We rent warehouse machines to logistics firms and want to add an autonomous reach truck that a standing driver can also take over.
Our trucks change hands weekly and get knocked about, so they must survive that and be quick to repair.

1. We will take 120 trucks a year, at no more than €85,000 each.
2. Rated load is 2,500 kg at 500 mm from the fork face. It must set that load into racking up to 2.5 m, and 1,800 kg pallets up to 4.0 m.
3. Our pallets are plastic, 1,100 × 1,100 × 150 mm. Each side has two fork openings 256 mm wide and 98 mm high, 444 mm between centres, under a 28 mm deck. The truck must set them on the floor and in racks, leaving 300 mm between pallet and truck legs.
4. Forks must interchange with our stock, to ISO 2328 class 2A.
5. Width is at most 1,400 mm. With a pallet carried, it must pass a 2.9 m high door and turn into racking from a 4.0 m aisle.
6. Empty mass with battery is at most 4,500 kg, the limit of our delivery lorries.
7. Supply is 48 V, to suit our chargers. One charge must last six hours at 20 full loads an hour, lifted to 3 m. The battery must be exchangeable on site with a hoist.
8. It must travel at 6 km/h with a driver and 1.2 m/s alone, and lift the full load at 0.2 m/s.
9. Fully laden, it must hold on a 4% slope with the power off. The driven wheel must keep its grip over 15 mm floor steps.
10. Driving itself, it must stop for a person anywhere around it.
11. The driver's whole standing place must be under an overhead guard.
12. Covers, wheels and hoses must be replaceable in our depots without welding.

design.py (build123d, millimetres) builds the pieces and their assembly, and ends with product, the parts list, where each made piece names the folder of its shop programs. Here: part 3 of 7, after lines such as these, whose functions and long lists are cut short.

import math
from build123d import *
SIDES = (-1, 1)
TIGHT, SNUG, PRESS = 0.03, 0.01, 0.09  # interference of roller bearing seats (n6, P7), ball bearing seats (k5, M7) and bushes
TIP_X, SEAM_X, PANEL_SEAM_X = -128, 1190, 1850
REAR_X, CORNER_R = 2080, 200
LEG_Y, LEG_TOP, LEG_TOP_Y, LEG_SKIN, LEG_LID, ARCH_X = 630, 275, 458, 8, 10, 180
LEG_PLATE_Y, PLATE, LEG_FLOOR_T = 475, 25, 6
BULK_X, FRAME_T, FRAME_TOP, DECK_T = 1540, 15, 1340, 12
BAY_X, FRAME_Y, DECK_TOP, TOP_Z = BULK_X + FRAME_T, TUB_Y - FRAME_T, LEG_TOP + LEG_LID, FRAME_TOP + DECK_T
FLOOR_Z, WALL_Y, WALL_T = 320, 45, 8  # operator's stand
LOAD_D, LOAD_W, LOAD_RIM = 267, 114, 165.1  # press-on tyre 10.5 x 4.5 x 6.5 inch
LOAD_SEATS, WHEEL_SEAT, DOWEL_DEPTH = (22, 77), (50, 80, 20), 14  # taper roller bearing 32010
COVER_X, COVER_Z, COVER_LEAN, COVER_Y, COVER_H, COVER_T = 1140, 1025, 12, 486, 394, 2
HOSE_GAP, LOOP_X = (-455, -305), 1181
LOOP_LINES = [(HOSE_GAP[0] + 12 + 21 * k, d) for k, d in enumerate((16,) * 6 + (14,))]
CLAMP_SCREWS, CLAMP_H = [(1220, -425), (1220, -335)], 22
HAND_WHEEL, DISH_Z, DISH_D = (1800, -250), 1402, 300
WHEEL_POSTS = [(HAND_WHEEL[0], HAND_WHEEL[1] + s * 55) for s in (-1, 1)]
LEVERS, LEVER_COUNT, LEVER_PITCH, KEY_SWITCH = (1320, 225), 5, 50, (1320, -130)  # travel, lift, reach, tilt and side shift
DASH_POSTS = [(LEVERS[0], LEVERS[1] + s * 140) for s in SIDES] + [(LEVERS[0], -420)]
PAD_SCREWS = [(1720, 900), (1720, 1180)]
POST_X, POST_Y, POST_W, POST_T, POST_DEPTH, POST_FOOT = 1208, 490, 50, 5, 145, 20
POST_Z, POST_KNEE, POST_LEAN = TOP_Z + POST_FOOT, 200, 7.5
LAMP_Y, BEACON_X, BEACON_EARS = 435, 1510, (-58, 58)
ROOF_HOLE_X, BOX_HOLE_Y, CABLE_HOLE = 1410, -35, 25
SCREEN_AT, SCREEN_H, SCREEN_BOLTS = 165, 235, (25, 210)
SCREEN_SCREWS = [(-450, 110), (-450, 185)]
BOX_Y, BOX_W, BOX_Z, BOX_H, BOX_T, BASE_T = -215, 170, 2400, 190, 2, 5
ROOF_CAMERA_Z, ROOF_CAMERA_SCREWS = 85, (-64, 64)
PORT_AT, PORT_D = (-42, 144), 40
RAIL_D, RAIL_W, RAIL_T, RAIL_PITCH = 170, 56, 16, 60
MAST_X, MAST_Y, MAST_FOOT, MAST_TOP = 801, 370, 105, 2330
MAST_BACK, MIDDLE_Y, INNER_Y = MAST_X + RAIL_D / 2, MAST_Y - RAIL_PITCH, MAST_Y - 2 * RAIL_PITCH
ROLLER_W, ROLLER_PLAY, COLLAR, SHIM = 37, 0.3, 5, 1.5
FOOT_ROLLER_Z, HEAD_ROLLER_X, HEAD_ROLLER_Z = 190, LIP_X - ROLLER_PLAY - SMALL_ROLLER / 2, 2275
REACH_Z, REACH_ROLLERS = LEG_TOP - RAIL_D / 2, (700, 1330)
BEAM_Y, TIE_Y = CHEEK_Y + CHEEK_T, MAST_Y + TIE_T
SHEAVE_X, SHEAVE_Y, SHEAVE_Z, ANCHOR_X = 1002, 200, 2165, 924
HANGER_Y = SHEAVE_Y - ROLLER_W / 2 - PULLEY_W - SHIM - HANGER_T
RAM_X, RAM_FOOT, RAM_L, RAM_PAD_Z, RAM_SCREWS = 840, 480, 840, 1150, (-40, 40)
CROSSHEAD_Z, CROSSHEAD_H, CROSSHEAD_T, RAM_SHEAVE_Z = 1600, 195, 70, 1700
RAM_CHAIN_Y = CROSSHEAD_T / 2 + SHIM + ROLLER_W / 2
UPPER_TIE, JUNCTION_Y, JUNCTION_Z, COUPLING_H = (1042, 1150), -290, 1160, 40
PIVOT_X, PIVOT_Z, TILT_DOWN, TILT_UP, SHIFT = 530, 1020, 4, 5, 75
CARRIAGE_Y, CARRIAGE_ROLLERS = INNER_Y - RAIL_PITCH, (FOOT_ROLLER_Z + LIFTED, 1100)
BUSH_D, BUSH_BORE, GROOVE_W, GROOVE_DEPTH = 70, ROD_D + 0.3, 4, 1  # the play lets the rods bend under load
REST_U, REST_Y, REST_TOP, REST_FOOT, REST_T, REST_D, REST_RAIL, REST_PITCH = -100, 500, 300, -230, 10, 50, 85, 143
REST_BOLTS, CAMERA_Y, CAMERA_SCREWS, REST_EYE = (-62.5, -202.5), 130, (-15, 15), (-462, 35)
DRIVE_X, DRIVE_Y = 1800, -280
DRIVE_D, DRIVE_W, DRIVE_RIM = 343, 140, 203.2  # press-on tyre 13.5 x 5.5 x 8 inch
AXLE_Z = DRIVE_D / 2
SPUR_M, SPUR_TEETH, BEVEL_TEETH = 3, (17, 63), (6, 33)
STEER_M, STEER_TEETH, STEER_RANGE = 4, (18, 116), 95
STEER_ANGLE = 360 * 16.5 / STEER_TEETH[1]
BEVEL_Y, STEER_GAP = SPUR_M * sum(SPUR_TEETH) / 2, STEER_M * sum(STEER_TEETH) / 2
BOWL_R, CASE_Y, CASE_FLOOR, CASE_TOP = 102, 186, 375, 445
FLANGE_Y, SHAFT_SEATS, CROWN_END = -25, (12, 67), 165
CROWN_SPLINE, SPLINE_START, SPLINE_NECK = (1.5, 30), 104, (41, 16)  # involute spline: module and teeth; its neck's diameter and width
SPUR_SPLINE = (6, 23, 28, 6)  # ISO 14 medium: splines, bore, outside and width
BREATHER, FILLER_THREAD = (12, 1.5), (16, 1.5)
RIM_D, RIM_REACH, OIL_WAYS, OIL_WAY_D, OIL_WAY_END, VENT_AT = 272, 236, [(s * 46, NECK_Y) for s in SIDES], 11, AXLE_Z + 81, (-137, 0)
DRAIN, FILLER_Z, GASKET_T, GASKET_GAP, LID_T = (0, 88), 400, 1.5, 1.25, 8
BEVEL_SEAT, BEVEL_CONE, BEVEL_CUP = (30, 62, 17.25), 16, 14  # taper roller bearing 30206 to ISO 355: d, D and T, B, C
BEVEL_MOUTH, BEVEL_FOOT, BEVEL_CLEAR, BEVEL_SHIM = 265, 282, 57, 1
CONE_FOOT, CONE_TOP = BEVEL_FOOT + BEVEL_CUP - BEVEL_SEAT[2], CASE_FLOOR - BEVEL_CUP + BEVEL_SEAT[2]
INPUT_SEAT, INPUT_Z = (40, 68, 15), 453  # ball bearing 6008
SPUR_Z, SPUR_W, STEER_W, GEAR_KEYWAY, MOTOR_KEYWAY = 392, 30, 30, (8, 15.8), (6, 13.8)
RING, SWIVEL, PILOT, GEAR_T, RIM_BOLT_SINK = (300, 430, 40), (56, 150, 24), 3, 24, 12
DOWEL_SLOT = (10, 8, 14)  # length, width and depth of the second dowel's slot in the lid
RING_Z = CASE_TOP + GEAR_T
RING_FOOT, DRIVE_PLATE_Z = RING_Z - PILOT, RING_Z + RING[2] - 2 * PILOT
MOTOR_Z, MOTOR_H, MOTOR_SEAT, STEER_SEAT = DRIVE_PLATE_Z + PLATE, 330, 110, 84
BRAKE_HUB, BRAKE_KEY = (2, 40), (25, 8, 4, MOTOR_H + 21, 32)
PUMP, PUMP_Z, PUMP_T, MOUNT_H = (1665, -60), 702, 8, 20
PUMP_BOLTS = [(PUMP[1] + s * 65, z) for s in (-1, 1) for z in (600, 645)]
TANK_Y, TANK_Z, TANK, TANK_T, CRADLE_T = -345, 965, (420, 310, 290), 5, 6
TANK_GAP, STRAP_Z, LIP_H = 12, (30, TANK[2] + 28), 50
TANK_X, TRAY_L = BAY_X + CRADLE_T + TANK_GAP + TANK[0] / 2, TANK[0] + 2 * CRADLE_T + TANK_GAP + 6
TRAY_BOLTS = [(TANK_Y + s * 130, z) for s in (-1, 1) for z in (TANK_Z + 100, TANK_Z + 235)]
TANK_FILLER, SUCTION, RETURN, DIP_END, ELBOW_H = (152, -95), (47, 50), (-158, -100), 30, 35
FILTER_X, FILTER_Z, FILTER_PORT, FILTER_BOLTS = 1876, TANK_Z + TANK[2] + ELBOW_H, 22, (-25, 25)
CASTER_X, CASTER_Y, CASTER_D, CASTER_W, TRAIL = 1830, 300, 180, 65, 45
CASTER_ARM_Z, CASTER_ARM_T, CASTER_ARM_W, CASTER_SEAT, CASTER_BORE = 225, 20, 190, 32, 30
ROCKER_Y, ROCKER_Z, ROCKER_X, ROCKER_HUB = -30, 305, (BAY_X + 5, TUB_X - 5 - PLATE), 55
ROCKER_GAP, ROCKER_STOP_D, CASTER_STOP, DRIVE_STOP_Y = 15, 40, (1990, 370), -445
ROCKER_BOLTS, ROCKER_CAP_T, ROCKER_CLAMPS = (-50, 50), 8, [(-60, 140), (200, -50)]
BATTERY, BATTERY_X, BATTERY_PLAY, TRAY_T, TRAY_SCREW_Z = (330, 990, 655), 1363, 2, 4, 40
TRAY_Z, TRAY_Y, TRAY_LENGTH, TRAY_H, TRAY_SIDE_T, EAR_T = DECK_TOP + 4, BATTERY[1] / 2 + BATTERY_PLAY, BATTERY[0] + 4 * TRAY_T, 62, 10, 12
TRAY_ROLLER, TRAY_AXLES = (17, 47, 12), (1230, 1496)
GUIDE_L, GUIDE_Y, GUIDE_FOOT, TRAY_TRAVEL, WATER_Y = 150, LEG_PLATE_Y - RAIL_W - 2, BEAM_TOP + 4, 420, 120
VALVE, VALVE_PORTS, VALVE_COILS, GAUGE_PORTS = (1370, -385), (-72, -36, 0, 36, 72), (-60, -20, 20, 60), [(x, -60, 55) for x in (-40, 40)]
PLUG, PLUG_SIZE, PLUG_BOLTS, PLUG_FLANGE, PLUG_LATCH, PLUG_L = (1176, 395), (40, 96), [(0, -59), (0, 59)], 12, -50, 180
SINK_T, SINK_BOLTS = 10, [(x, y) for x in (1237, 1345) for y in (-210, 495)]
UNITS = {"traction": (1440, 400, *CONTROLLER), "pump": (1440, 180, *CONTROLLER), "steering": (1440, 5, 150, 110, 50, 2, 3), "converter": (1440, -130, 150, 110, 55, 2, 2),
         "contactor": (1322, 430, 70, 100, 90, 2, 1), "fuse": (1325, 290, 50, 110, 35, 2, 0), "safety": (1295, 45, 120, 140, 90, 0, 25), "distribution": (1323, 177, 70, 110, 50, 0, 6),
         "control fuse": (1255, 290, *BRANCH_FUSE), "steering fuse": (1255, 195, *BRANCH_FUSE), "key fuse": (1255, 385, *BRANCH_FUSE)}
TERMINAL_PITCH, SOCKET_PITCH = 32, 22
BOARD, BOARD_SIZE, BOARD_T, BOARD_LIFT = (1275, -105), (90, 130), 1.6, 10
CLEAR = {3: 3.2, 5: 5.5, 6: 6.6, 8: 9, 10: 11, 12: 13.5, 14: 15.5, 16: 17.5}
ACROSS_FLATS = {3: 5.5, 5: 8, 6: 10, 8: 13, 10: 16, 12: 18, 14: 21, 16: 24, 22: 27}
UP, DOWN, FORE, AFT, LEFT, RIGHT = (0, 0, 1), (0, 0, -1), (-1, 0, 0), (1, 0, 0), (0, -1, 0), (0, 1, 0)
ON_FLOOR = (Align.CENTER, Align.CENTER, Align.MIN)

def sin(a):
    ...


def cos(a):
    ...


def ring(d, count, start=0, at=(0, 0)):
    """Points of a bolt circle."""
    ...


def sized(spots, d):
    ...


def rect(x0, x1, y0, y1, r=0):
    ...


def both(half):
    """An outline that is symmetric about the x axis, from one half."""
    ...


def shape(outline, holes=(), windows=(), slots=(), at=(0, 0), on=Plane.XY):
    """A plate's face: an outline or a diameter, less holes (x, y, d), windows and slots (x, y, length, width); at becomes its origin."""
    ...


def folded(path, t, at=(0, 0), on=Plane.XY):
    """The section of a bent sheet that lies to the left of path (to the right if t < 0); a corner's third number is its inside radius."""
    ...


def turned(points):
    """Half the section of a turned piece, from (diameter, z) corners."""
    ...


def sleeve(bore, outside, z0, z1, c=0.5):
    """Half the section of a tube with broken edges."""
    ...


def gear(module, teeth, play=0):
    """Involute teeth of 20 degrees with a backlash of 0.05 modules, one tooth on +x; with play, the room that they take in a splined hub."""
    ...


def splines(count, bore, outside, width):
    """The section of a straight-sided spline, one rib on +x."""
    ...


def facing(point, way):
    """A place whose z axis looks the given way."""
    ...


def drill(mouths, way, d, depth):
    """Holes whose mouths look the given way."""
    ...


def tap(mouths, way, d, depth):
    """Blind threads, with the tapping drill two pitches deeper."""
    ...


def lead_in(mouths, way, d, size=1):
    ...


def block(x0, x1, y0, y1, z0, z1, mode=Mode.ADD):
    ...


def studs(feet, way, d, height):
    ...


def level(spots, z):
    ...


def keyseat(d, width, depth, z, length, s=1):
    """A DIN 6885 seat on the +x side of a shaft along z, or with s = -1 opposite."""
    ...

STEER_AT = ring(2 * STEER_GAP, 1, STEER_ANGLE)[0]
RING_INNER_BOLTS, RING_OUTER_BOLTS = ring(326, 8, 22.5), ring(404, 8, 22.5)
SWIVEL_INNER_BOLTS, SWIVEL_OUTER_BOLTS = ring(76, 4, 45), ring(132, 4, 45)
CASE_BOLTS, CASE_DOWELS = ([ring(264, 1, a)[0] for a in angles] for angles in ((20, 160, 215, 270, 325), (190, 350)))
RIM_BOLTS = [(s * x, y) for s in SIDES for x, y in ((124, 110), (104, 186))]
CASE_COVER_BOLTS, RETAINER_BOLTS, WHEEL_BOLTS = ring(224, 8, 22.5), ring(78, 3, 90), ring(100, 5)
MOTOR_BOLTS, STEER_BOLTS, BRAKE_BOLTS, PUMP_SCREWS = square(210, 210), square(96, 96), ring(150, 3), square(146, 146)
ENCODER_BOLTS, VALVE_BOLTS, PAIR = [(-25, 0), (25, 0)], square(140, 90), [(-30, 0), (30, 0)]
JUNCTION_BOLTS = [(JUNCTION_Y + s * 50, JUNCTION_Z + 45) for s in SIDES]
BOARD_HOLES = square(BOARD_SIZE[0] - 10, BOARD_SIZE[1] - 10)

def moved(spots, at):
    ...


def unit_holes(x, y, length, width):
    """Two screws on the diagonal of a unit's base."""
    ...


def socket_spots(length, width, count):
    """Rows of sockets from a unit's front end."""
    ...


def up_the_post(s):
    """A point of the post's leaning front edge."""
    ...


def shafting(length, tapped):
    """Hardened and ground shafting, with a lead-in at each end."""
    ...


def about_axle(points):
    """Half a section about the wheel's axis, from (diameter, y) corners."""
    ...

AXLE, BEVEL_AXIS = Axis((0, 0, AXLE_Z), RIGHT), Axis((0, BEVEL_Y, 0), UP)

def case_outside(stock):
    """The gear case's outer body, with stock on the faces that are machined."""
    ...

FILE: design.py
def case_inside(stock, prints=0):
    """The gear case's rooms; with stock and prints, its core."""
    d, seat, s = WHEEL_SEAT[1] - TIGHT, BEVEL_SEAT[1] - TIGHT, 2 * stock
    low, high = SHAFT_SEATS[0] + WHEEL_SEAT[2], SHAFT_SEATS[1]
    bores = [(72 - s, -prints), (72 - s, 92)] if stock else [(d + 2, 0), (d, 1), (d, low), (72, low), (72, high), (d, high), (d, 92)]
    cored = [(BEVEL_CLEAR - s, CASE_FLOOR + stock), (96, CASE_FLOOR + stock), (100, CASE_FLOOR + 1)]
    column = cored if stock else [(BEVEL_CLEAR, BEVEL_FOOT), (seat, BEVEL_FOOT), (seat, CASE_FLOOR), (104, CASE_FLOOR), (104, CASE_FLOOR + 1)]
    with BuildPart() as p:
        revolve(about_axle([(0, -prints), *bores, (2 * BOWL_R, 92, 6), (2 * BOWL_R, CASE_Y + prints), (0, CASE_Y + prints)]), AXLE)
        revolve(Pos(0, BEVEL_Y) * turned([(0, BEVEL_MOUTH), (BEVEL_CLEAR - s, BEVEL_MOUTH), *column, (2 * BOWL_R, CASE_FLOOR + 1, 6), (2 * BOWL_R, CASE_TOP + prints), (0, CASE_TOP + prints)]), BEVEL_AXIS)
        revolve(turned([(0, CASE_FLOOR + 1), (80, CASE_FLOOR + 1, 6), (80, CASE_TOP + prints), (0, CASE_TOP + prints)]), Axis.Z)
    return p.part


def make_gear_case():
    with BuildPart() as p:
        add(case_outside(0))
        add(case_inside(0), mode=Mode.SUBTRACT)
        drill(level(CASE_BOLTS, CASE_TOP), UP, 12, 24)
        drill(level(CASE_DOWELS, CASE_TOP), UP, 8, 24)
        tap(level(RIM_BOLTS, CASE_TOP), UP, 8, 15)
        drill(level(OIL_WAYS, CASE_FLOOR + 1), UP, OIL_WAY_D, CASE_FLOOR + 1 - OIL_WAY_END)  # oil runs down one into the bowl, and air comes up the other
        drill([(0, BEVEL_Y + BOWL_R + 14, FILLER_Z)], RIGHT, FILLER_THREAD[0], 16)  # filler and level hole: the oil stands up to the spur wheel
        tap(level(moved(RETAINER_BOLTS, (0, BEVEL_Y)), CASE_FLOOR), UP, 6, 13)
        tap([(x, CASE_Y, AXLE_Z + z) for x, z in CASE_COVER_BOLTS], RIGHT, 8, 14)
    return p.part


def make_case_gasket():
    with BuildPart() as p:
        extrude(shape(244, [(0, 0, 2 * BOWL_R)] + sized(CASE_COVER_BOLTS, CLEAR[8])), GASKET_T)
    return p.part


def make_case_cover():
    with BuildPart() as p:
        extrude(shape(244, sized(CASE_COVER_BOLTS, CLEAR[8]) + [(*DRAIN, 12)]), LID_T)
    return p.part


def wheel_shaft_blank():
    """As it is turned, before the neck behind its spline is cut."""
    y, journal, d, tip = FLANGE_Y, SHAFT_SEATS[1] + WHEEL_SEAT[2], WHEEL_SEAT[0] + TIGHT, CROWN_SPLINE[0] * (CROWN_SPLINE[1] + 2)
    return [(0, y - 15), (57.9, y - 15), (59.9, y - 14), (59.9, y), (128, y), (130, y + 1), (130, y + 19), (128, y + 20), (60, y + 20), (60, SHAFT_SEATS[0] - 2), (58.5, SHAFT_SEATS[0]),
            (d, SHAFT_SEATS[0]), (d, journal + 0.3), (d - 1.4, journal + 1), (tip, journal + 1), (tip, CROWN_END - 2), (tip - 2, CROWN_END - 1), (0, CROWN_END - 1)]


def make_wheel_shaft():
    """z is the drive unit's y. The spline bears the brake's 1430 Nm at 17 MPa; the hob runs out in the neck behind it."""
    with BuildPart() as p:
        revolve(turned(wheel_shaft_blank()), Axis.Z)
        revolve(turned(rect(SPLINE_NECK[0], WHEEL_SEAT[0], SPLINE_START - SPLINE_NECK[1], SPLINE_START)), Axis.Z, mode=Mode.SUBTRACT)
        extrude(Plane.XY.offset(SPLINE_START) * (shape(WHEEL_SEAT[0]) - gear(*CROWN_SPLINE)), CROWN_END - SPLINE_START, mode=Mode.SUBTRACT)
        drill(level(WHEEL_BOLTS, FLANGE_Y), DOWN, 14, 20)
        tap([(0, 0, CROWN_END - 1)], UP, 12, 24)
    return p.part


def make_drive_hub():
    with BuildPart() as p:
        w, y = DRIVE_W / 2, FLANGE_Y
        revolve(turned([(176, -w), (DRIVE_RIM - 2, -w), (DRIVE_RIM, 2 - w), (DRIVE_RIM, w - 2), (DRIVE_RIM - 2, w), (176, w), (170, y), (62, y), (60, y - 1), (60, y - 20), (170, y - 20)]), Axis.Z)
        drill(level(WHEEL_BOLTS, y - 20), DOWN, CLEAR[14], 20)
    return p.part


def make_crown_wheel():
    with BuildPart() as p:
        y, bore = SHAFT_SEATS[1] + WHEEL_SEAT[2] + SHIM, CROWN_SPLINE[0] * (CROWN_SPLINE[1] - 1.5)
        revolve(turned([(bore, y + 1), (bore + 2, y), (60, y), (74, y + 7), (74, 148), (118, 148), (124, BEVEL_Y + 15.5), (190, BEVEL_Y + 23.5), (190, 160), (74, CROWN_END), (bore, CROWN_END)]), Axis.Z)
        extrude(Plane.XY.offset(y) * gear(*CROWN_SPLINE, play=0.07), CROWN_END - y, mode=Mode.SUBTRACT)
    return p.part


def make_bevel_pinion():
    with BuildPart() as p:
        top, shoulder, d = SPUR_Z + SPUR_W - 1, CONE_FOOT - BEVEL_SHIM, BEVEL_SEAT[0] + TIGHT
        revolve(turned([(0, AXLE_Z + 62), (29, AXLE_Z + 62), (45, AXLE_Z + 95), (38, AXLE_Z + 99), (38, shoulder), (d, shoulder), (d, CONE_TOP - 1), (0, CONE_TOP - 1)]), Axis.Z)
        count, bore, outside, width = SPUR_SPLINE
        extrude(Plane.XY.offset(CONE_TOP - 1) * (splines(count, bore - 0.03, outside, width - 0.06) & shape(outside - 0.3)), top + 1 - CONE_TOP)
        tap([(0, 0, top)], UP, 10, 21)
    return p.part


def make_inner_spacer():
    """The bearings stand back to back, and the end screw clamps both cones on it; it is faced at assembly for 0.03 of preload."""
    with BuildPart() as p:
        revolve(sleeve(30.2, 38, 0, CONE_TOP - CONE_FOOT - 2 * BEVEL_CONE), Axis.Z)
    return p.part


def make_outer_spacer():
    """The retainer clamps both cups on it; it is faced at assembly until the upper cup stands 0.05 proud."""
    with BuildPart() as p:
        revolve(sleeve(54, 61.7, 0, CASE_FLOOR - BEVEL_FOOT - 2 * BEVEL_CUP), Axis.Z)
    return p.part


def make_bearing_retainer():
    with BuildPart() as p:
        extrude(shape(96, [(0, 0, BEVEL_CLEAR)] + sized(RETAINER_BOLTS, CLEAR[6]) + sized(moved(OIL_WAYS, (0, -BEVEL_Y)), OIL_WAY_D + 2)), 5)
    return p.part


def spur_wheel_blank():
    d, hub, bore = SPUR_M * (SPUR_TEETH[1] + 2), CONE_TOP - SPUR_Z, SPUR_SPLINE[1]
    return [(bore + 1, hub), (40, hub), (42, hub + 2), (42, 0), (d, 0), (d, SPUR_W), (bore + 1, SPUR_W), (bore, SPUR_W - 0.5), (bore, hub + 0.5)]


def motor_pinion_blank():
    d, w, seat, journal = SPUR_M * (SPUR_TEETH[0] + 2), SPUR_W + 2, INPUT_Z - SPUR_Z + 1, INPUT_SEAT[0] + SNUG
    return [(23, 0), (d, 0), (d, w), (43, w), (43, seat), (journal, seat), (journal, seat + 14), (38, seat + 15), (23, seat + 15), (22, seat + 14.5), (22, 0.5)]


def steering_pinion_blank():
    d = STEER_M * (STEER_TEETH[0] + 2)
    return [(26, 0), (d, 0), (d, STEER_W), (26, STEER_W), (25, STEER_W - 0.5), (25, 0.5)]


def keyed_gear(blank, module, teeth, width, key, to):
    with BuildPart() as p:
        revolve(turned(blank), Axis.Z)
        gaps = shape(module * (teeth + 4)) - gear(module, teeth)
        extrude(gaps, width, mode=Mode.SUBTRACT)
        block(0, to, -key / 2, key / 2, -100, 100, Mode.SUBTRACT)  # DIN 6885
    return p.part


def make_spur_wheel():
    """Its splines bear the brake's 260 Nm at 50 MPa; it is centred on its ground bore."""
    with BuildPart() as p:
        revolve(turned(spur_wheel_blank()), Axis.Z)
        extrude(shape(SPUR_M * (SPUR_TEETH[1] + 4)) - gear(SPUR_M, SPUR_TEETH[1]), SPUR_W, mode=Mode.SUBTRACT)
        count, bore, outside, width = SPUR_SPLINE
        extrude(splines(count, bore - 1, outside, width), SPUR_W + 1, both=True, mode=Mode.SUBTRACT)
    return p.part


def make_motor_pinion():
    return keyed_gear(motor_pinion_blank(), SPUR_M, SPUR_TEETH[0], SPUR_W + 2, *MOTOR_KEYWAY)


def make_steering_pinion():
    return keyed_gear(steering_pinion_blank(), STEER_M, STEER_TEETH[0], STEER_W, *GEAR_KEYWAY)


STEERING_GEAR_HOLES = [(0, 0, 60), (0, BEVEL_Y, BREATHER[0])] + sized(CASE_BOLTS, CLEAR[12]) + sized(RIM_BOLTS, CLEAR[8]) + sized(RING_INNER_BOLTS, 10)
STEERING_GEAR_HOLES += [(*CASE_DOWELS[0], 8), (*CASE_DOWELS[1], CLEAR[6])]


RACE_D = (RING[0] + RING[1]) / 2
INNER_PILOT, OUTER_PILOT = (RING[0] - 4, RACE_D + 0.15), (RACE_D - 5, RING[1] + 0.15)  # the faced recesses that centre the slewing rings


def make_steering_gear():
    """The steering gear is also the gear case's lid, faced underneath; two dowels set the spur gears' distance, one in a reamed hole, the other in a slot that points at it.
    Pilot and bearing seat are cut in one set-up.
    Four sunk screws hold it down round the spur wheel, and the breather stands over that wheel's middle, where no oil is thrown."""
    with BuildPart() as p:
        extrude(shape(gear(STEER_M, STEER_TEETH[1]), STEERING_GEAR_HOLES), GEAR_T)
        drill([(0, 0, GEAR_T)], UP, INPUT_SEAT[1] - SNUG, RING_Z - INPUT_Z)
        lead_in([(0, 0, GEAR_T)], UP, INPUT_SEAT[1] - SNUG)
        revolve(turned(rect(*INNER_PILOT, GEAR_T - PILOT, GEAR_T)), Axis.Z, mode=Mode.SUBTRACT)
        drill(level(RIM_BOLTS, GEAR_T), UP, 15, RIM_BOLT_SINK)
        with BuildSketch():
            with Locations(CASE_DOWELS[1]):
                SlotOverall(*DOWEL_SLOT[:2])
        extrude(amount=DOWEL_SLOT[2], mode=Mode.SUBTRACT)
    return p.part


def make_case_breather():
    with BuildPart() as p:
        revolve(turned([(0, -8), (BREATHER[0], -8), (BREATHER[0], 5), (16, 7), (16, 15, 2), (0, 15)]), Axis.Z)
        with BuildSketch():
            RegularPolygon(8.5, 6, major_radius=False)
        extrude(amount=5)
        drill([(0, 0, -8)], DOWN, 4, 19)
        drill([(8, 0, 9)], AFT, 2, 16)
    return p.part


def make_key(width, height, length):
    """DIN 6885 A; x points away from the shaft."""
    with BuildPart() as p:
        extrude(shape(rect(-width / 2, width / 2, -length / 2, length / 2, width / 2 - 0.01), on=Plane.YZ), height)
    return p.part


def slew_race(d, outside, h, play):
    middle = (d + outside) / 2 + 2 * play
    return [(middle, h * 0.3 - play), (middle + h / 3, h * 0.3 - play), (middle + h / 3, h * 0.7 + play), (middle, h * 0.7 + play)]


def make_slew_inner(d, outside, h, bolts, thread, sunk):
    with BuildPart() as p:
        race = slew_race(d, outside, h, 0)
        revolve(turned([(d, 0), (race[0][0], 0), *race, (race[0][0], h * 7 / 8), (d, h * 7 / 8)]), Axis.Z)
        drill(level(bolts, h), UP, CLEAR[thread] if sunk else thread, h)
        if sunk:
            drill(level(bolts, h), UP, 18, h - 25)
    return p.part


def make_slew_outer(d, outside, h, bolts, thread):
    with BuildPart() as p:
        race = slew_race(d, outside, h, 0.05)
        revolve(turned([(outside, h / 8), (race[0][0], h / 8), *race, (race[0][0], h), (outside, h)]), Axis.Z)
        drill(level(bolts, h), UP, thread, h)
    return p.part


def vented_motor(d, z0, z1):
    """A motor's can with the slotted shield at its top, inside BuildPart."""
    revolve(turned([(0, z0), (d - 14, z0), (d - 14, z1 - 80), (d, z1 - 80), (d, z1 - 6), (d - 12, z1), (0, z1)]), Axis.Z)
    with Locations((0, 0, z1 - 40)), PolarLocations(d / 2, 16):
        Box(12, d / 14, 46, mode=Mode.SUBTRACT)


def make_traction_stator():
    """It has a bearing at its top only: the shaft's lower end runs in the gear case's lid."""
    with BuildPart() as p:
        extrude(shape(rect(-125, 125, -125, 125, 20), sized(MOTOR_BOLTS, CLEAR[10])), 15)
        vented_motor(240, 15, MOTOR_H)
        studs([(0, 0, 0)], DOWN, MOTOR_SEAT - 0.05, 5)
        studs(level([(x, 100) for x in (-35, 0, 35)], MOTOR_H), UP, 12, 22)
        revolve(turned([(0, -5), (31, -5), (31, 59.9), (131, 59.9), (131, 260.1), (30.06, 260.1), (30.06, MOTOR_H), (0, MOTOR_H)]), Axis.Z, mode=Mode.SUBTRACT)
        tap(level(BRAKE_BOLTS, MOTOR_H), UP, 8, 16)
    return p.part


def make_traction_rotor():
    with BuildPart() as p:
        shoulder, end, hub, top = INPUT_Z + INPUT_SEAT[2] - MOTOR_Z, SPUR_Z - MOTOR_Z, MOTOR_H + BRAKE_HUB[0], MOTOR_H + BRAKE_HUB[1] - 1
        revolve(turned([(0, end), (22, end), (22, shoulder), (30, shoulder), (30, 60), (130, 60), (130, 260), (30, 260), (30, hub), (25, hub), (25, top), (0, top)]), Axis.Z)
        tap([(0, 0, end)], DOWN, 10, 21)
        tap([(0, 0, top)], UP, 10, 21)
        keyseat(22, 6, 3.5, end + 48, 40)
        keyseat(*BRAKE_KEY)
    return p.part


def make_brake():
    with BuildPart() as p:
        revolve(turned([(46, 0), (176, 0), (176, 10), (168, 10), (168, 20), (176, 20), (176, 60), (70, 60), (70, 38), (46, 38), (46, 20), (132, 20), (132, 10), (46, 10)]), Axis.Z)
        drill(level(BRAKE_BOLTS, 60), UP, CLEAR[8], 60)
    return p.part


def make_brake_disc():
    """The brake's friction disc and its hub, which is keyed to the motor's shaft."""
    with BuildPart() as p:
        foot, top = BRAKE_HUB
        revolve(turned([(26, foot), (44, foot), (44, 10.1), (130, 10.1), (130, 19.9), (44, 19.9), (44, top), (25, top), (25, foot + 0.5)]), Axis.Z)
        block(0, GEAR_KEYWAY[1], -GEAR_KEYWAY[0] / 2, GEAR_KEYWAY[0] / 2, foot, top, Mode.SUBTRACT)  # DIN 6885
    return p.part


def make_steering_motor():
    with BuildPart() as p:
        extrude(shape(rect(-58, 58, -58, 58, 10), sized(STEER_BOLTS, CLEAR[8])), 12)
        studs([(0, 0, 12)], UP, 104, 95)
        vented_motor(116, 107, 300)
        studs([(0, 0, 0)], DOWN, STEER_SEAT - 0.05, 5)
        revolve(turned([(0, -5), (32.06, -5), (32.06, 29.9), (61, 29.9), (61, 50.1), (0, 50.1)]), Axis.Z, mode=Mode.SUBTRACT)
    return p.part


def make_steering_shaft():
    with BuildPart() as p:
        end = CASE_TOP + 2 - MOTOR_Z
        revolve(turned([(0, end), (25, end), (25, end + 29), (32, end + 29), (32, 30), (60, 30), (60, 50), (0, 50)]), Axis.Z)
        tap([(0, 0, end)], DOWN, 10, 21)
        keyseat(25, 8, 4, end + 15, 25)
    return p.part


# ================================================================ rocker and caster
def drive_plate_face():
    """About the steering axis."""
    outline = [(ROCKER_X[0], -505, 20), (ROCKER_X[1] + PLATE, -505, 170), (ROCKER_X[1] + PLATE, 0), (ROCKER_X[0], 0)]
    holes = [(0, 0, MOTOR_SEAT), (*STEER_AT, STEER_SEAT), (*VENT_AT, 18)] + sized(RING_OUTER_BOLTS, CLEAR[10]) + sized(MOTOR_BOLTS, 10) + sized(moved(STEER_BOLTS, STEER_AT), 8)
    return shape(outline, [(x + DRIVE_X, y + DRIVE_Y, d) for x, y, d in holes], at=(DRIVE_X, DRIVE_Y))


def make_drive_plate():
    """The slewing ring's pilot and both motors' seats are cut in one set-up, after welding. The room inside the ring is vented beside the motor."""
    with BuildPart() as p:
        extrude(drive_plate_face(), PLATE)
        revolve(turned(rect(*OUTER_PILOT, 0, PILOT)), Axis.Z, mode=Mode.SUBTRACT)
    return p.part


def make_rocker_plate():
    """It carries the drive plate on its left and the caster arm on its right; x runs across the truck, y up."""
    with BuildPart() as p:
        left, end = ROCKER_Y - ROCKER_HUB, CASTER_Y + CASTER_ARM_W / 2
        outline = [(-165, DRIVE_PLATE_Z), (-165, 450, 20), (left, 335, 30), (left, 245, 30), (ROCKER_Y, 235, 100), (end - CASTER_ARM_W, CASTER_ARM_Z), (end, CASTER_ARM_Z),
                   (end, CASTER_ARM_Z + 25, 5), (28, 300, 12), (28, 400, 30), (0, DRIVE_PLATE_Z)]
        extrude(shape(outline, [(ROCKER_Y, ROCKER_Z, BUSH_D)] + sized(moved(ROCKER_CLAMPS, (ROCKER_Y, ROCKER_Z)), CLEAR[6]), at=(ROCKER_Y, ROCKER_Z)), PLATE)
        drill([(-ROCKER_HUB, 0, PLATE / 2)], FORE, 6, 28)
    return p.part


def make_rocker_shaft():
    return shafting(REAR_X - BULK_X - 1, [1])


def make_rocker_cap():
    with BuildPart() as p:
        extrude(shape(rect(-66, 66, -25, 25, 10), [(y, 0, CLEAR[12]) for y in (0, *ROCKER_BOLTS)]), ROCKER_CAP_T)
    return p.part


def make_caster_arm():
    with BuildPart() as p:
        outline = rect(ROCKER_X[0] + PLATE - CASTER_X, ROCKER_X[1] - CASTER_X, -CASTER_ARM_W / 2, CASTER_ARM_W / 2)
        extrude(shape(outline, sized(SWIVEL_OUTER_BOLTS, CLEAR[8])), CASTER_ARM_T)
    return p.part

def make_caster_plate():
    with BuildPart() as p:
        extrude(shape(102, sized(SWIVEL_INNER_BOLTS, CLEAR[8])), 12)
    return p.part


def make_caster_blade():
    with BuildPart() as p:
        top = CASTER_ARM_Z - SWIVEL[2] - 12 - CASTER_D / 2
        extrude(shape([(-TRAIL - 44, top), (-36, -36, 30), (36, -36, 30), (36, 25), (44 - TRAIL, top)], [(0, 0, CASTER_SEAT)]), PLATE)
    return p.part


def make_caster_axle():
    with BuildPart() as p:
        end, seat, d = PLATE / 2 + CASTER_W + 1, CASTER_SEAT + 0.05, CASTER_BORE - 0.04  # pressed into the blade; the wheels slide on
        half = [(seat, PLATE / 2 - 1), (d, PLATE / 2), (d, end - 1), (d - 2, end), (0, end)]
        revolve(turned([(v, -z) for v, z in reversed(half)] + half), Axis.Z)
        for s in SIDES:
            tap([(0, 0, s * end)], (0, 0, s), 12, 24)
    return p.part


def make_caster_wheel():
    with BuildPart() as p:
        w = CASTER_W / 2
        revolve(turned([(CASTER_BORE, -w), (50, -w), (50, 3 - w), (CASTER_D, 3 - w, 8), (CASTER_D, w - 3, 8), (50, w - 3), (50, w), (CASTER_BORE, w)]), Axis.Z)
    return p.part


def make_caster_stop():
    """One ends the rocker's swing over the caster, one over the drive wheel."""
    with BuildPart() as p:
        extrude(shape(ROCKER_STOP_D), FLOOR_Z - DECK_T - ROCKER_GAP - CASTER_ARM_Z - CASTER_ARM_T)
    return p.part


# ================================================================ hydraulic supply
def make_pump_bracket():
    with BuildPart() as p:
        x = BAY_X - PUMP[0]
        extrude(folded([(x, -125), (x, 0, 10), (95, 0)], -PUMP_T, on=Plane.XZ), 92, both=True)
        drill([(0, 0, 0)], UP, 138, PUMP_T)
        drill(level(PUMP_SCREWS, 0), UP, 8, PUMP_T)
        drill([(x, y - PUMP[1], z - PUMP_Z) for y, z in PUMP_BOLTS], FORE, 8, PUMP_T)
    return p.part


def make_pump_mount():
    with BuildPart() as p:
        revolve(turned([(0, -10), (8, -10), (8, 0), (30, 0), (30, MOUNT_H), (8, MOUNT_H), (8, MOUNT_H - 11), (0, MOUNT_H - 11)]), Axis.Z)
    return p.part


def make_pump():
    with BuildPart() as p:
        extrude(shape(rect(-88, 88, -88, 88, 12), sized(PUMP_SCREWS, CLEAR[8])), 12)
        vented_motor(176, 12, 370)
        studs([(0, 0, 0)], DOWN, 82.5, 25)  # SAE A pilot
        extrude(shape(rect(-42, 42, -48, 48, 28), on=Plane.XY.offset(-25)), -100)
        for y, d in ((-20, 36), (20, 26)):
            studs([(30, y, -75)], AFT, d, 24)
        studs(level([(x, 45) for x in (-35, 0, 35)], 370), UP, 12, 20)
    return p.part


def make_tank_tray():
    with BuildPart() as p:
        extrude(folded([(0, STRAP_Z[1] + 17), (0, -CRADLE_T, CRADLE_T), (TRAY_L, -CRADLE_T, CRADLE_T), (TRAY_L, LIP_H)], CRADLE_T, on=Plane.XZ), TANK[1] / 2 + 2 + CRADLE_T, both=True)
        drill([(0, y - TANK_Y, z - TANK_Z) for y, z in TRAY_BOLTS], FORE, CLEAR[8], CRADLE_T)
        drill([(TRAY_L, 0, STRAP_Z[0]), (CRADLE_T, 0, STRAP_Z[1])], AFT, 6, CRADLE_T)
    return p.part


def make_tank_lip():
    with BuildPart() as p:
        extrude(shape([(-80, 0), (80, 0), (80, LIP_H, 10), (-80, LIP_H, 10)]), CRADLE_T)
    return p.part


def make_tank_strap():
    with BuildPart() as p:
        extrude(folded([(CRADLE_T, STRAP_Z[1] + 15), (CRADLE_T, TANK[2], 2), (TRAY_L, TANK[2], 2), (TRAY_L, 15)], 2, on=Plane.XZ), 20, both=True)
        drill([(TRAY_L + 2, 0, STRAP_Z[0]), (CRADLE_T + 2, 0, STRAP_Z[1])], AFT, CLEAR[6], 2)
    return p.part


def tank_body(inset):
    with BuildPart() as p:
        x, y = TANK[0] / 2 - inset, TANK[1] / 2 - inset
        block(-x, x, -y, y, inset, TANK[2] - inset)
        fillet(p.edges(), 30 - inset)
    return p.part


def make_tank():
    """It is filled with 30 litres. With all rods out 18 are left, and they stand 90 over the suction bore and 120 over the return's mouth."""
    with BuildPart() as p:
        add(tank_body(0))
        add(tank_body(TANK_T), mode=Mode.SUBTRACT)
        drill(level([TANK_FILLER, RETURN], TANK[2]), UP, 25, TANK_T)
        drill([(SUCTION[0], TANK[1] / 2, SUCTION[1])], RIGHT, 25, TANK_T)
    return p.part


def make_breather():
    with BuildPart() as p:
        revolve(turned([(0, -20), (23, -20), (25, -10), (25, 0), (44, 0), (44, 14), (66, 14), (66, 44, 8), (0, 44)]), Axis.Z)
    return p.part


def make_tank_fitting():
    """The return's elbow; its dip tube ends over the floor, in the corner furthest from the suction."""
    with BuildPart() as p:
        foot = DIP_END - TANK[2]
        revolve(turned([(0, foot), (23, foot), (23, -20), (25, -10), (25, 0), (36, 0), (36, 8), (28, 8), (28, ELBOW_H + 14), (0, ELBOW_H + 14)]), Axis.Z)
        studs([(0, 0, ELBOW_H)], AFT, 22, 36)
        drill([(0, 0, foot)], DOWN, 19, ELBOW_H + 10 - foot)
        drill([(36, 0, ELBOW_H)], AFT, 17, 36)
    return p.part


def make_suction_fitting():
    """At 35 l/min the oil runs at 1.2 m/s in its bore."""
    with BuildPart() as p:
        revolve(turned([(25, 0), (40, 0), (40, 8), (30, 8), (30, 22), (25, 22)]), Axis.Z)
    return p.part


def make_return_filter():
    """The back of its head lies on y = 0, and the can hangs under it."""
    with BuildPart() as p:
        block(-48, 48, -98, 0, -25, 30)
        revolve(Pos(0, -50) * turned([(0, -25), (94, -25), (94, -165, 12), (0, -165)]), Axis((0, -50, 0), UP))
        studs([(s * FILTER_PORT, -98, 0) for s in SIDES], LEFT, 28, 10)
        tap([(x, 0, 0) for x in FILTER_BOLTS], RIGHT, 8, 16)
    return p.part


def make_transducer():
    with BuildPart() as p:
        revolve(turned([(0, -12), (14, -12), (14, 0), (20, 0), (20, 48), (12, 48), (12, 58), (0, 58)]), Axis.Z)
        with BuildSketch():
            RegularPolygon(11, 6, major_radius=False)
        extrude(amount=10)
    return p.part


def make_valve_block():
    with BuildPart() as p:
        block(-90, 90, -60, 60, 0, 110)
        studs([(x, 60, z) for x in VALVE_COILS for z in (30, 80)], RIGHT, 36, 50)
        studs([(x, y, 110) for x in VALVE_PORTS for y in (-25, 25)], UP, 22, 15)  # G3/8 and G1/2 ports
        tap(level(VALVE_BOLTS, 0), DOWN, 8, 16)
        drill(GAUGE_PORTS, LEFT, 14, 16)  # ISO 6149 M14x1.5, on the lift line
    return p.part


def make_hose_clamp():
    with BuildPart() as p:
        holes = [(LOOP_X, y, d) for y, d in LOOP_LINES] + sized(CLAMP_SCREWS, CLEAR[6])
        extrude(shape(rect(LOOP_X - 14, CLAMP_SCREWS[0][0] + 12, HOSE_GAP[0] + 1, HOSE_GAP[1] - 1, 4), holes, at=(LOOP_X, HOSE_GAP[0])), CLAMP_H)
    return p.part


def make_junction_block():
    """x runs across the truck, y up, z aft. Its lower part is the multi-coupling's free half, which one lever parts with all seven lines of the loop; it is drawn as one with it."""
    with BuildPart() as p:
        foot = -30 - COUPLING_H
        block(-77, 77, -30, 30, 0, 48)
        block(-75, 75, foot, -30, 3, 45)
        extrude(shape(rect(-45, 45, foot + 6, -18, 6), windows=[rect(-37, 37, foot + 14, -38, 3)], on=Plane.XY.offset(45)), 8)
        extrude(shape(rect(-62, 62, 0, 57, 8), [(y - JUNCTION_Y, z - JUNCTION_Z, CLEAR[8]) for y, z in JUNCTION_BOLTS]), 8)
    return p.part


# ================================================================ electrics
def make_battery_tray():
    """With the mast reached out, the hose loop uncoupled and laid over the left leg, and its two screws out, it rolls forward onto the legs, where a hoist takes the battery."""
    with BuildPart() as p:
        extrude(folded([(0, TRAY_H), (0, 0, TRAY_T), (TRAY_LENGTH, 0, TRAY_T), (TRAY_LENGTH, TRAY_H)], TRAY_T, on=Plane.XZ), TRAY_Y, both=True)
    return p.part


def make_tray_side():
    with BuildPart() as p:
        holes = [(x - SEAM_X, DECK_TOP + TRAY_ROLLER[1] / 2 - TRAY_Z, 17) for x in TRAY_AXLES]
        extrude(shape(rect(0, TRAY_LENGTH, 0, TRAY_H), holes), TRAY_SIDE_T)
    return p.part


def make_tray_ear():
    with BuildPart() as p:
        extrude(shape(rect(-75, 15, -22, 22, 5), [(0, 0, CLEAR[8])]), EAR_T)
    return p.part


def make_tray_handle():
    with BuildPart() as p:
        extrude(shape(both([(-55, -80, 22), (0, -80), (0, -60), (-38, -60, 10)])), TRAY_SIDE_T)
    return p.part


def make_tray_guide():
    """It runs 2 inside a reach channel's flange, which keeps the rollers on the legs; its nose meets the tray stop."""
    with BuildPart() as p:
        foot = GUIDE_FOOT - TRAY_Z
        extrude(shape([(0, 2 * TRAY_T), (0, TRAY_H - 5), (-35, TRAY_H - 5, 10), (-GUIDE_L, 0, 5), (-GUIDE_L, foot, 3), (-4, foot, 3), (-4, 2 * TRAY_T)]), TRAY_SIDE_T)
    return p.part


def make_tray_stop():
    """Welded on a reach channel."""
    with BuildPart() as p:
        extrude(shape(rect(-35, 0, -25, 25, 3)), LEG_LID)
    return p.part


def make_tray_axle():
    with BuildPart() as p:
        d, end = TRAY_ROLLER[0] + SNUG, 2 + TRAY_ROLLER[2]
        revolve(turned([(0, -9), (15.7, -9), (16.7, -8.5), (16.7, 0), (23, 0), (23, 2), (d, 2), (d, end - 0.5), (d - 1, end), (0, end)]), Axis.Z)
    return p.part


def make_tray_roller():
    with BuildPart() as p:
        revolve(sleeve(*TRAY_ROLLER[:2], 0, TRAY_ROLLER[2]), Axis.Z)
    return p.part


def make_battery():
    """24 cells in a steel case with lifting eyes. Tubes join their float plugs to one coupling in front, where they are watered in place."""
    with BuildPart() as p:
        x, y, h = BATTERY[0] / 2, BATTERY[1] / 2, BATTERY[2]
        block(-x, x, -y, y, 0, h)
        block(4 - x, x - 4, 6 - y, y - 6, h - 60, h, Mode.SUBTRACT)
        drill([(s * 100, y, h - 28) for s in SIDES], RIGHT, 30, 2 * y)
        studs([(-x, s * (y - 33), h - 58) for s in SIDES], FORE, 26, 6)  # bolt heads at the case's upper corners
        cells = [(i * 106, (j - 3.5) * 121, h - 60) for i in (-1, 0, 1) for j in range(8)]
        with Locations(*cells):
            Box(102, 117, 8, align=ON_FLOOR)
        studs(cells, UP, 32, 26)
        studs([(a, b, h - 42) for a, b, _ in cells[::8]], RIGHT, 8, 7 * 121)
        studs([(-x, WATER_Y, h - 42)], AFT, 8, x + 106)
        studs([(-x, WATER_Y, h - 42)], FORE, 20, 28)
        with Locations(*[(a + (30 if round(b / 121 + 3.5) % 2 else -30), b + 60, c) for a, b, c in cells if b < 400]):
            Box(20, 90, 22, align=ON_FLOOR)
    return p.part


def make_cooling_plate():
    with BuildPart() as p:
        holes = sized(SINK_BOLTS, 8) + sized([h for unit in UNITS.values() for h in unit_holes(*unit[:4])], 5) + sized(moved(BOARD_HOLES, BOARD), 3)
        extrude(shape(rect(1222, 1528, -228, 512, 8), holes, at=(SEAM_X, 0)), SINK_T)
    return p.part


def make_unit(length, width, height, terminals=0, sockets=1, fins=0):
    """A bought electrical unit on a base with two screw holes: studs for power cables, and a keyed socket for each other lead."""
    with BuildPart() as p:
        extrude(shape(rect(-length / 2, length / 2, -width / 2, width / 2, 4), sized(unit_holes(0, 0, length, width), CLEAR[5])), 7)
        extrude(shape(rect(2 - length / 2, length / 2 - 2, 17 - width / 2, width / 2 - 17, 6), on=Plane.XY.offset(7)), height - 7)
        if fins:
            with Locations((0, 0, height)), GridLocations(length / (fins + 1), 1, fins, 1):
                Box(5, width, 20, mode=Mode.SUBTRACT)
        if terminals:
            studs([(length / 2 - 20, (k - (terminals - 1) / 2) * TERMINAL_PITCH, height - 12) for k in range(terminals)], UP, 18, 26)
        if sockets:
            spots = socket_spots(length, width, sockets)
            studs(level(spots, height - 12), UP, 16, 22)
            with Locations(*level(moved(spots, (8, 0)), height + 10)):
                Box(4, 3, 14, mode=Mode.SUBTRACT)
    return p.part


def make_valve_board():
    with BuildPart() as p:
        x, y = BOARD_SIZE[0] / 2, BOARD_SIZE[1] / 2
        extrude(shape(rect(-x, x, -y, y), sized(BOARD_HOLES, CLEAR[3])), BOARD_T)
    return p.part


def make_board_spacer():
    with BuildPart() as p:
        extrude(shape(6, [(0, 0, CLEAR[3])]), BOARD_LIFT)
    return p.part


def make_battery_socket():
    """Its flange lies on the shelf and its mouth looks down, ahead of the cells."""
    with BuildPart() as p:
        x, y = (v / 2 for v in PLUG_SIZE)
        extrude(shape(rect(-x, x, -68, 68, 6), sized(PLUG_BOLTS, CLEAR[6])), PLUG_FLANGE)
        extrude(shape(rect(-x, x, -y, y, 6)), -60)
        extrude(shape(rect(3 - x, x - 3, 5 - y, y - 5, 4), on=Plane.XY.offset(-30)), -30, mode=Mode.SUBTRACT)
        block(-x, x, -11, 11, PLUG_LATCH, PLUG_LATCH + 8, Mode.SUBTRACT)
    return p.part


def make_battery_plug():
    """Its handle is reached from the right, between mast and body; pulled out, it isolates the truck and takes the charger."""
    with BuildPart() as p:
        x, y = PLUG_SIZE[0] / 2 - 3, PLUG_SIZE[1] / 2 - 5
        extrude(shape(rect(-x, x, -y, y, 4), on=Plane.XY.offset(-30)), 30 - PLUG_L)
        for s in SIDES:
            extrude(shape([(s * x, PLUG_LATCH), (s * (x + 0.6), PLUG_LATCH + 0.6), (s * (x + 0.6), PLUG_LATCH + 2), (s * x, PLUG_LATCH + 7)], on=Plane.XZ), 10, both=True)  # catches
        extrude(shape(rect(-65, 0, 2 - PLUG_L, -64, 14), windows=[rect(-51, 4 - x, 14 - PLUG_L, -76, 6)], on=Plane.XZ), 10, both=True)
    return p.part


def make_encoder():
    with BuildPart() as p:
        extrude(shape(rect(-35, 35, -30, 30, 8)), 62)
        studs([(0, 0, 62)], UP, 14, 10)
        tap(level(ENCODER_BOLTS, 0), DOWN, 6, 13)
    return p.part


def make_scanner():
    with BuildPart() as p:
        extrude(shape([(-55, 0), (55, 0), (55, 105, 48), (-55, 105, 48)], on=Plane.XZ.offset(-20)), 70)
        revolve(Pos(0, 20, 55) * Rot(-90, 0, 0) * turned([(0, 0), (70, 0), (92, 35), (92, 45), (0, 45)]), Axis((0, 0, 55), RIGHT))
        tap(level(PAIR, 0), DOWN, 6, 13)
    return p.part


def make_back_pad():
    with BuildPart() as p:
        block(-110, 110, -220, 220, 0, 50)
        fillet(p.edges().filter_by(lambda e: e.center().Z > 1), 22)
        tap([(0, z - (PAD_SCREWS[0][1] + PAD_SCREWS[1][1]) / 2, 0) for _, z in PAD_SCREWS], DOWN, 6, 13)
    return p.part


def make_wheel_sensor():
    with BuildPart() as p:
        extrude(shape(rect(-25, 25, -66, 66, 20), [(0, y - HAND_WHEEL[1], CLEAR[6]) for _, y in WHEEL_POSTS]), 5)
        studs([(0, 0, 0)], UP, 80, 28)
        revolve(turned([(0, 8), (40.2, 8), (40.2, 16.1), (20.06, 16.1), (20.06, 28), (0, 28)]), Axis.Z, mode=Mode.SUBTRACT)
    return p.part


def make_hand_wheel():
    with BuildPart() as p:
        revolve(turned([(0, 8.1), (40, 8.1), (40, 16), (20, 16), (20, 32), (60, 32), (60, 56, 8), (0, 56)]), Axis.Z)
        with Locations((0, 0, 48)):
            Torus(110, 12)
            with PolarLocations(65, 3):
                Box(85, 20, 10)
        studs([(105, 0, 52)], UP, 34, 42)
    return p.part


def make_lever_bank():
    with BuildPart() as p:
        half = LEVER_COUNT * LEVER_PITCH / 2
        extrude(shape(rect(-40, 40, -half - 28, half + 28, 10), [(0, y - LEVERS[1], CLEAR[6]) for _, y in DASH_POSTS[:2]]), 5)
        block(-36, 36, -half, half, 5, 24)
        spots = [(0, LEVER_PITCH * (k + 0.5) - half) for k in range(LEVER_COUNT)]
        studs(level(spots, 24), UP, 10, 45)
        studs(level(spots, 65), UP, 28, 32)
    return p.part


def make_button(d, height):
    """A 22 mm panel operator."""
    with BuildPart() as p:
        revolve(turned([(0, -45), (20, -45), (20, -20), (22, -20), (22, 0), (30, 0), (30, 8), (20, 8), (20, height - 12), (d, height - 12), (d, height, 5), (0, height)]), Axis.Z)
    return p.part


def make_antenna(d, height):
    with BuildPart() as p:
        revolve(turned([(0, -14), (12, -14), (12, 0), (d / 2, 0), (d / 2, height / 4), (d, height / 3), (d, height, height / 2), (0, height)]), Axis.Z)
    return p.part


def make_beacon():
    with BuildPart() as p:
        revolve(turned([(0, -12), (8, -12), (8, 0), (60, 0), (96, 12), (92, 85, 22), (0, 88)]), Axis.Z)
        with Locations((0, 0, 42)), PolarLocations(49, 18):
            Box(8, 5, 44, mode=Mode.SUBTRACT)
        extrude(shape(rect(BEACON_EARS[0] - 10, BEACON_EARS[1] + 10, -12, 12, 10), [(x, 0, CLEAR[5]) for x in BEACON_EARS]), 4)
    return p.part


def make_cable_bush():
    with BuildPart() as p:
        d = CABLE_HOLE + PRESS
        revolve(turned([(21, -9), (d - 2, -9), (d, -6), (d, 0), (29, 0), (29, 2), (23, 2), (21, 1)]), Axis.Z)
    return p.part


def make_box_port():
    with BuildPart() as p:
        d = PORT_D - 0.5
        revolve(turned([(d - 4, -8), (d - 2, -8), (d, -5), (d, 0), (d + 10, 0), (d + 8, 3), (d - 2, 3), (d - 4, 1.5), (0, 1.5), (0, -0.5), (d - 4, -0.5)]), Axis.Z)
    return p.part


def make_lamp():
    """It hangs by an ear under the roof bar; the origin is the ear's top."""
    with BuildPart() as p:
        extrude(shape(rect(-50, 50, -89, -4, 18), on=Plane.YZ.offset(-100)), 55)
        block(-70, 16, -15, 15, -5, 0)
        block(-70, -55, -15, 15, -12, 0)
        drill([(0, 0, 0)], UP, CLEAR[8], 5)
    return p.part


def make_lamp_lens():
    with BuildPart() as p:
        extrude(shape(rect(-45, 45, -84, -9, 15), on=Plane.YZ.offset(-108)), 8)
        fillet(p.edges().group_by(Axis.X)[0], 5)
    return p.part


def make_screen():
    with BuildPart() as p:
        extrude(shape(rect(-POST_Y + 3, -318, 65, 230, 10), at=(-POST_Y, 0), on=Plane.YZ), 35)
        tap([(0, y + POST_Y, s) for y, s in SCREEN_SCREWS], FORE, 5, 12)
    return p.part


def make_roof_camera():
    with BuildPart() as p:
        block(0, 30, -74, 74, -12, 12)
        extrude(shape(rect(-50, 50, -12, 12, 3), on=Plane.YZ), -3)
        tap([(0, y, 0) for y in ROOF_CAMERA_SCREWS], FORE, 5, 11)
    return p.part


def make_pallet_camera():
    """Its foot lies behind the backrest's rail; x runs across, y up, z aft."""
    with BuildPart() as p:
        block(-25, 25, -18, 100, 0, 14)
        block(-45, 45, 90, 140, -8, 45)
        studs([(x, 115, -8) for x in (-22, 22)], DOWN, 22, 2)
        drill([(x, 0, 0) for x in CAMERA_SCREWS], DOWN, 6, 14)
    return p.part


def make_reel():
    """Spring cable reel: z runs outward from its bracket."""
    with BuildPart() as p:
        revolve(turned([(0, 0), (90, 0), (90, 8), (255, 8), (255, 12), (205, 14), (205, 44), (255, 46), (255, 52), (215, 56), (196, 58), (190, 104, 14), (0, 106)]), Axis.Z)
        extrude(shape([(0, -14), (-195, 88), (-195, 150), (-160, 150), (-160, 100), (0, 14)]), 6)
        studs([(-178, y, 6) for y in (105, 138)], UP, 20, 40)
        studs(level(ring(222, 6), 52), UP, 10, 6)
        tap(level(PAIR, 0), DOWN, 8, 16)
    return p.part


# ================================================================ standard parts
def make_screw(standard, d, length):
    with BuildPart() as p:
        studs([(0, 0, 0)], DOWN, d, length)
        if standard == "ISO4017":
            with BuildSketch():
                RegularPolygon(ACROSS_FLATS[d] / 2, 6, major_radius=False)
            extrude(amount={6: 4, 8: 5.3, 10: 6.4, 12: 7.5, 14: 8.8, 16: 10}[d])
            return p.part
        height = {"ISO4762": d, "ISO7380": 0.55 * d, "ISO4026": 0}[standard]
        if standard == "ISO4762":
            studs([(0, 0, 0)], UP, {5: 8.5}.get(d, ACROSS_FLATS[d]), height)
        if standard == "ISO7380":
            head = {5: 9.5, 6: 10.5, 8: 14}[d]
            revolve(turned([(0, 0), (head, 0), (head, 0.15 * height), (0.85 * head, 0.55 * height), (0.8 * d, height), (0, height)]), Axis.Z)
        with BuildSketch(Plane.XY.offset(height)):
            RegularPolygon(d * (0.42 if standard == "ISO4762" else 0.28), 6, major_radius=False)
        extrude(amount=-0.35 * d, mode=Mode.SUBTRACT)
    return p.part


def make_nut(d, height):
    with BuildPart() as p:
        with BuildSketch():
            RegularPolygon(ACROSS_FLATS[d] / 2, 6, major_radius=False)
            Circle(d / 2, mode=Mode.SUBTRACT)
        extrude(amount=height)
    return p.part


def make_grease_nipple():
    with BuildPart() as p:
        revolve(turned([(0, -5.5), (6, -5.5), (6, 3), (4.5, 3), (4.5, 5), (6.5, 6.5), (4.5, 9.5), (0, 9.5)]), Axis.Z)
        with BuildSketch():
            RegularPolygon(3.5, 6, major_radius=False)
        extrude(amount=3)
    return p.part


def make_dowel():
    with BuildPart() as p:
        revolve(turned([(0, 0), (6.4, 0), (8, 0.8), (8, 23.2), (6.4, 24), (0, 24)]), Axis.Z)
    return p.part


def make_filler_plug():
    with BuildPart() as p:
        studs([(0, 0, 0)], DOWN, 16, 10)
        with BuildSketch():
            RegularPolygon(4, 6, major_radius=False)
        extrude(amount=-5, mode=Mode.SUBTRACT)
    return p.part


def make_knob():
    with BuildPart() as p:
        revolve(turned([(0, -16), (8, -16), (8, 0), (18, 0), (18, 8), (40, 10), (40, 22, 5), (0, 22)]), Axis.Z)
    return p.part


# ================================================================ places
def frame_at(point, x, z):
    return Plane(point, x_dir=x, z_dir=z).location


def side(x, y, z):
    """For a plate drawn in side view: it reaches from y toward the left."""
    return facing((x, y, z), LEFT)


def front(x, y, z):
    """For a plate drawn in front view: it reaches aft from x."""
    return facing((x, y, z), AFT)


def pair(x, y, t, z):
    """A left and a right plate of thickness t, their inner faces at y."""
    return [side(x, -y, z), side(x, y + t, z)]


def outward(spots, y, way=1):
    """Left, then right places at (x, z) that look outward, or with way -1 inward."""
    return [facing((x, s * y, z), (0, s * way, 0)) for s in SIDES for x, z in spots]


def on_level(spots, z, way=UP):
    return [facing(p, way) for p in level(spots, z)]


def within(place, places):
    return [place * p for p in places]


def along(places, z):
    return [p * Pos(0, 0, z) for p in places]


def copies(piece, places):
    return [p * piece for p in places]


FLIP = Rot(180, 0, 0)
TILT = Pos(PIVOT_X, 0, PIVOT_Z) * Rot(0, -TILT_DOWN, 0)
COVER = frame_at((COVER_X, 0, COVER_Z), RIGHT, (cos(COVER_LEAN), 0, -sin(COVER_LEAN)))
SCREEN = Pos(POST_X + up_the_post(SCREEN_AT)[0], -POST_Y - POST_W, POST_Z + up_the_post(SCREEN_AT)[1]) * Rot(0, POST_LEAN, 0)
BOX = Pos(0, BOX_Y, BOX_Z)
DRIVE, CASTER = Pos(DRIVE_X, DRIVE_Y, 0), Pos(CASTER_X, CASTER_Y, 0)
HUB = DRIVE * facing((0, 0, AXLE_Z), RIGHT)
BEVEL, INPUT = DRIVE * Pos(0, BEVEL_Y, 0), DRIVE * Rot(0, 0, 90)
SPLINED_BEVEL = BEVEL * Rot(0, 0, 90)
STEER = DRIVE * Pos(*STEER_AT, 0)
KEYED_STEER = STEER * Rot(0, 0, STEER_ANGLE + 180)
WHEELS = outward([(0, LOAD_D / 2)], LEG_PLATE_Y + PLATE)
WHEEL_BEARINGS = [w * Pos(0, 0, z) for w in WHEELS for z in LOAD_SEATS] + [HUB * Pos(0, 0, y) for y in SHAFT_SEATS]
BEVEL_BEARINGS = [BEVEL * Pos(0, 0, CONE_FOOT), BEVEL * Pos(0, 0, CONE_TOP) * FLIP]
CASTER_ENDS = within(CASTER, outward([(TRAIL, CASTER_D / 2)], PLATE / 2 + CASTER_W + 1))
ROCKER_BUSHES = [front(ROCKER_X[0], ROCKER_Y, ROCKER_Z), facing((ROCKER_X[1] + PLATE, ROCKER_Y, ROCKER_Z), FORE)]  # their flanges are faced to leave 1 of end play
SWIVEL_Z = CASTER_ARM_Z - SWIVEL[2]
RAIL_Y = LEG_PLATE_Y - RAIL_T
REST_BARS = [(k - 2.5) * REST_PITCH for k in range(6)]

# Stubs: 1-2 outer head, 3-4 middle foot, 5-6 middle head, 7-8 inner foot, 9-12 carriage
STUBS = (outward([(HEAD_ROLLER_X, HEAD_ROLLER_Z)], MAST_Y - RAIL_T, -1) + outward([(MAST_X, FOOT_ROLLER_Z)], MIDDLE_Y)
         + outward([(HEAD_ROLLER_X, HEAD_ROLLER_Z)], MIDDLE_Y - RAIL_T, -1) + outward([(MAST_X, FOOT_ROLLER_Z)], INNER_Y)
         + outward([(MAST_X, z) for z in CARRIAGE_ROLLERS], CARRIAGE_Y))
REACH_STUBS = outward([(x, REACH_Z) for x in REACH_ROLLERS], BEAM_Y + PLATE)

# Sheaves: 1-2 mast, 3-4 ram. Each mast sheave shares its pin with a hose pulley, and so does the ram's right one
SHEAVE_PINS, CROSSHEAD_PIN = outward([(SHEAVE_X, SHEAVE_Z)], HANGER_Y), facing((RAM_X, -RAM_CHAIN_Y - ROLLER_W / 2, RAM_SHEAVE_Z), RIGHT)
SHEAVES = outward([(SHEAVE_X, SHEAVE_Z)], SHEAVE_Y - ROLLER_W / 2) + outward([(RAM_X, RAM_SHEAVE_Z)], RAM_CHAIN_Y - ROLLER_W / 2)
PULLEYS = [p * FLIP for p in SHEAVES[:2]] + along(SHEAVES[3:], ROLLER_W)
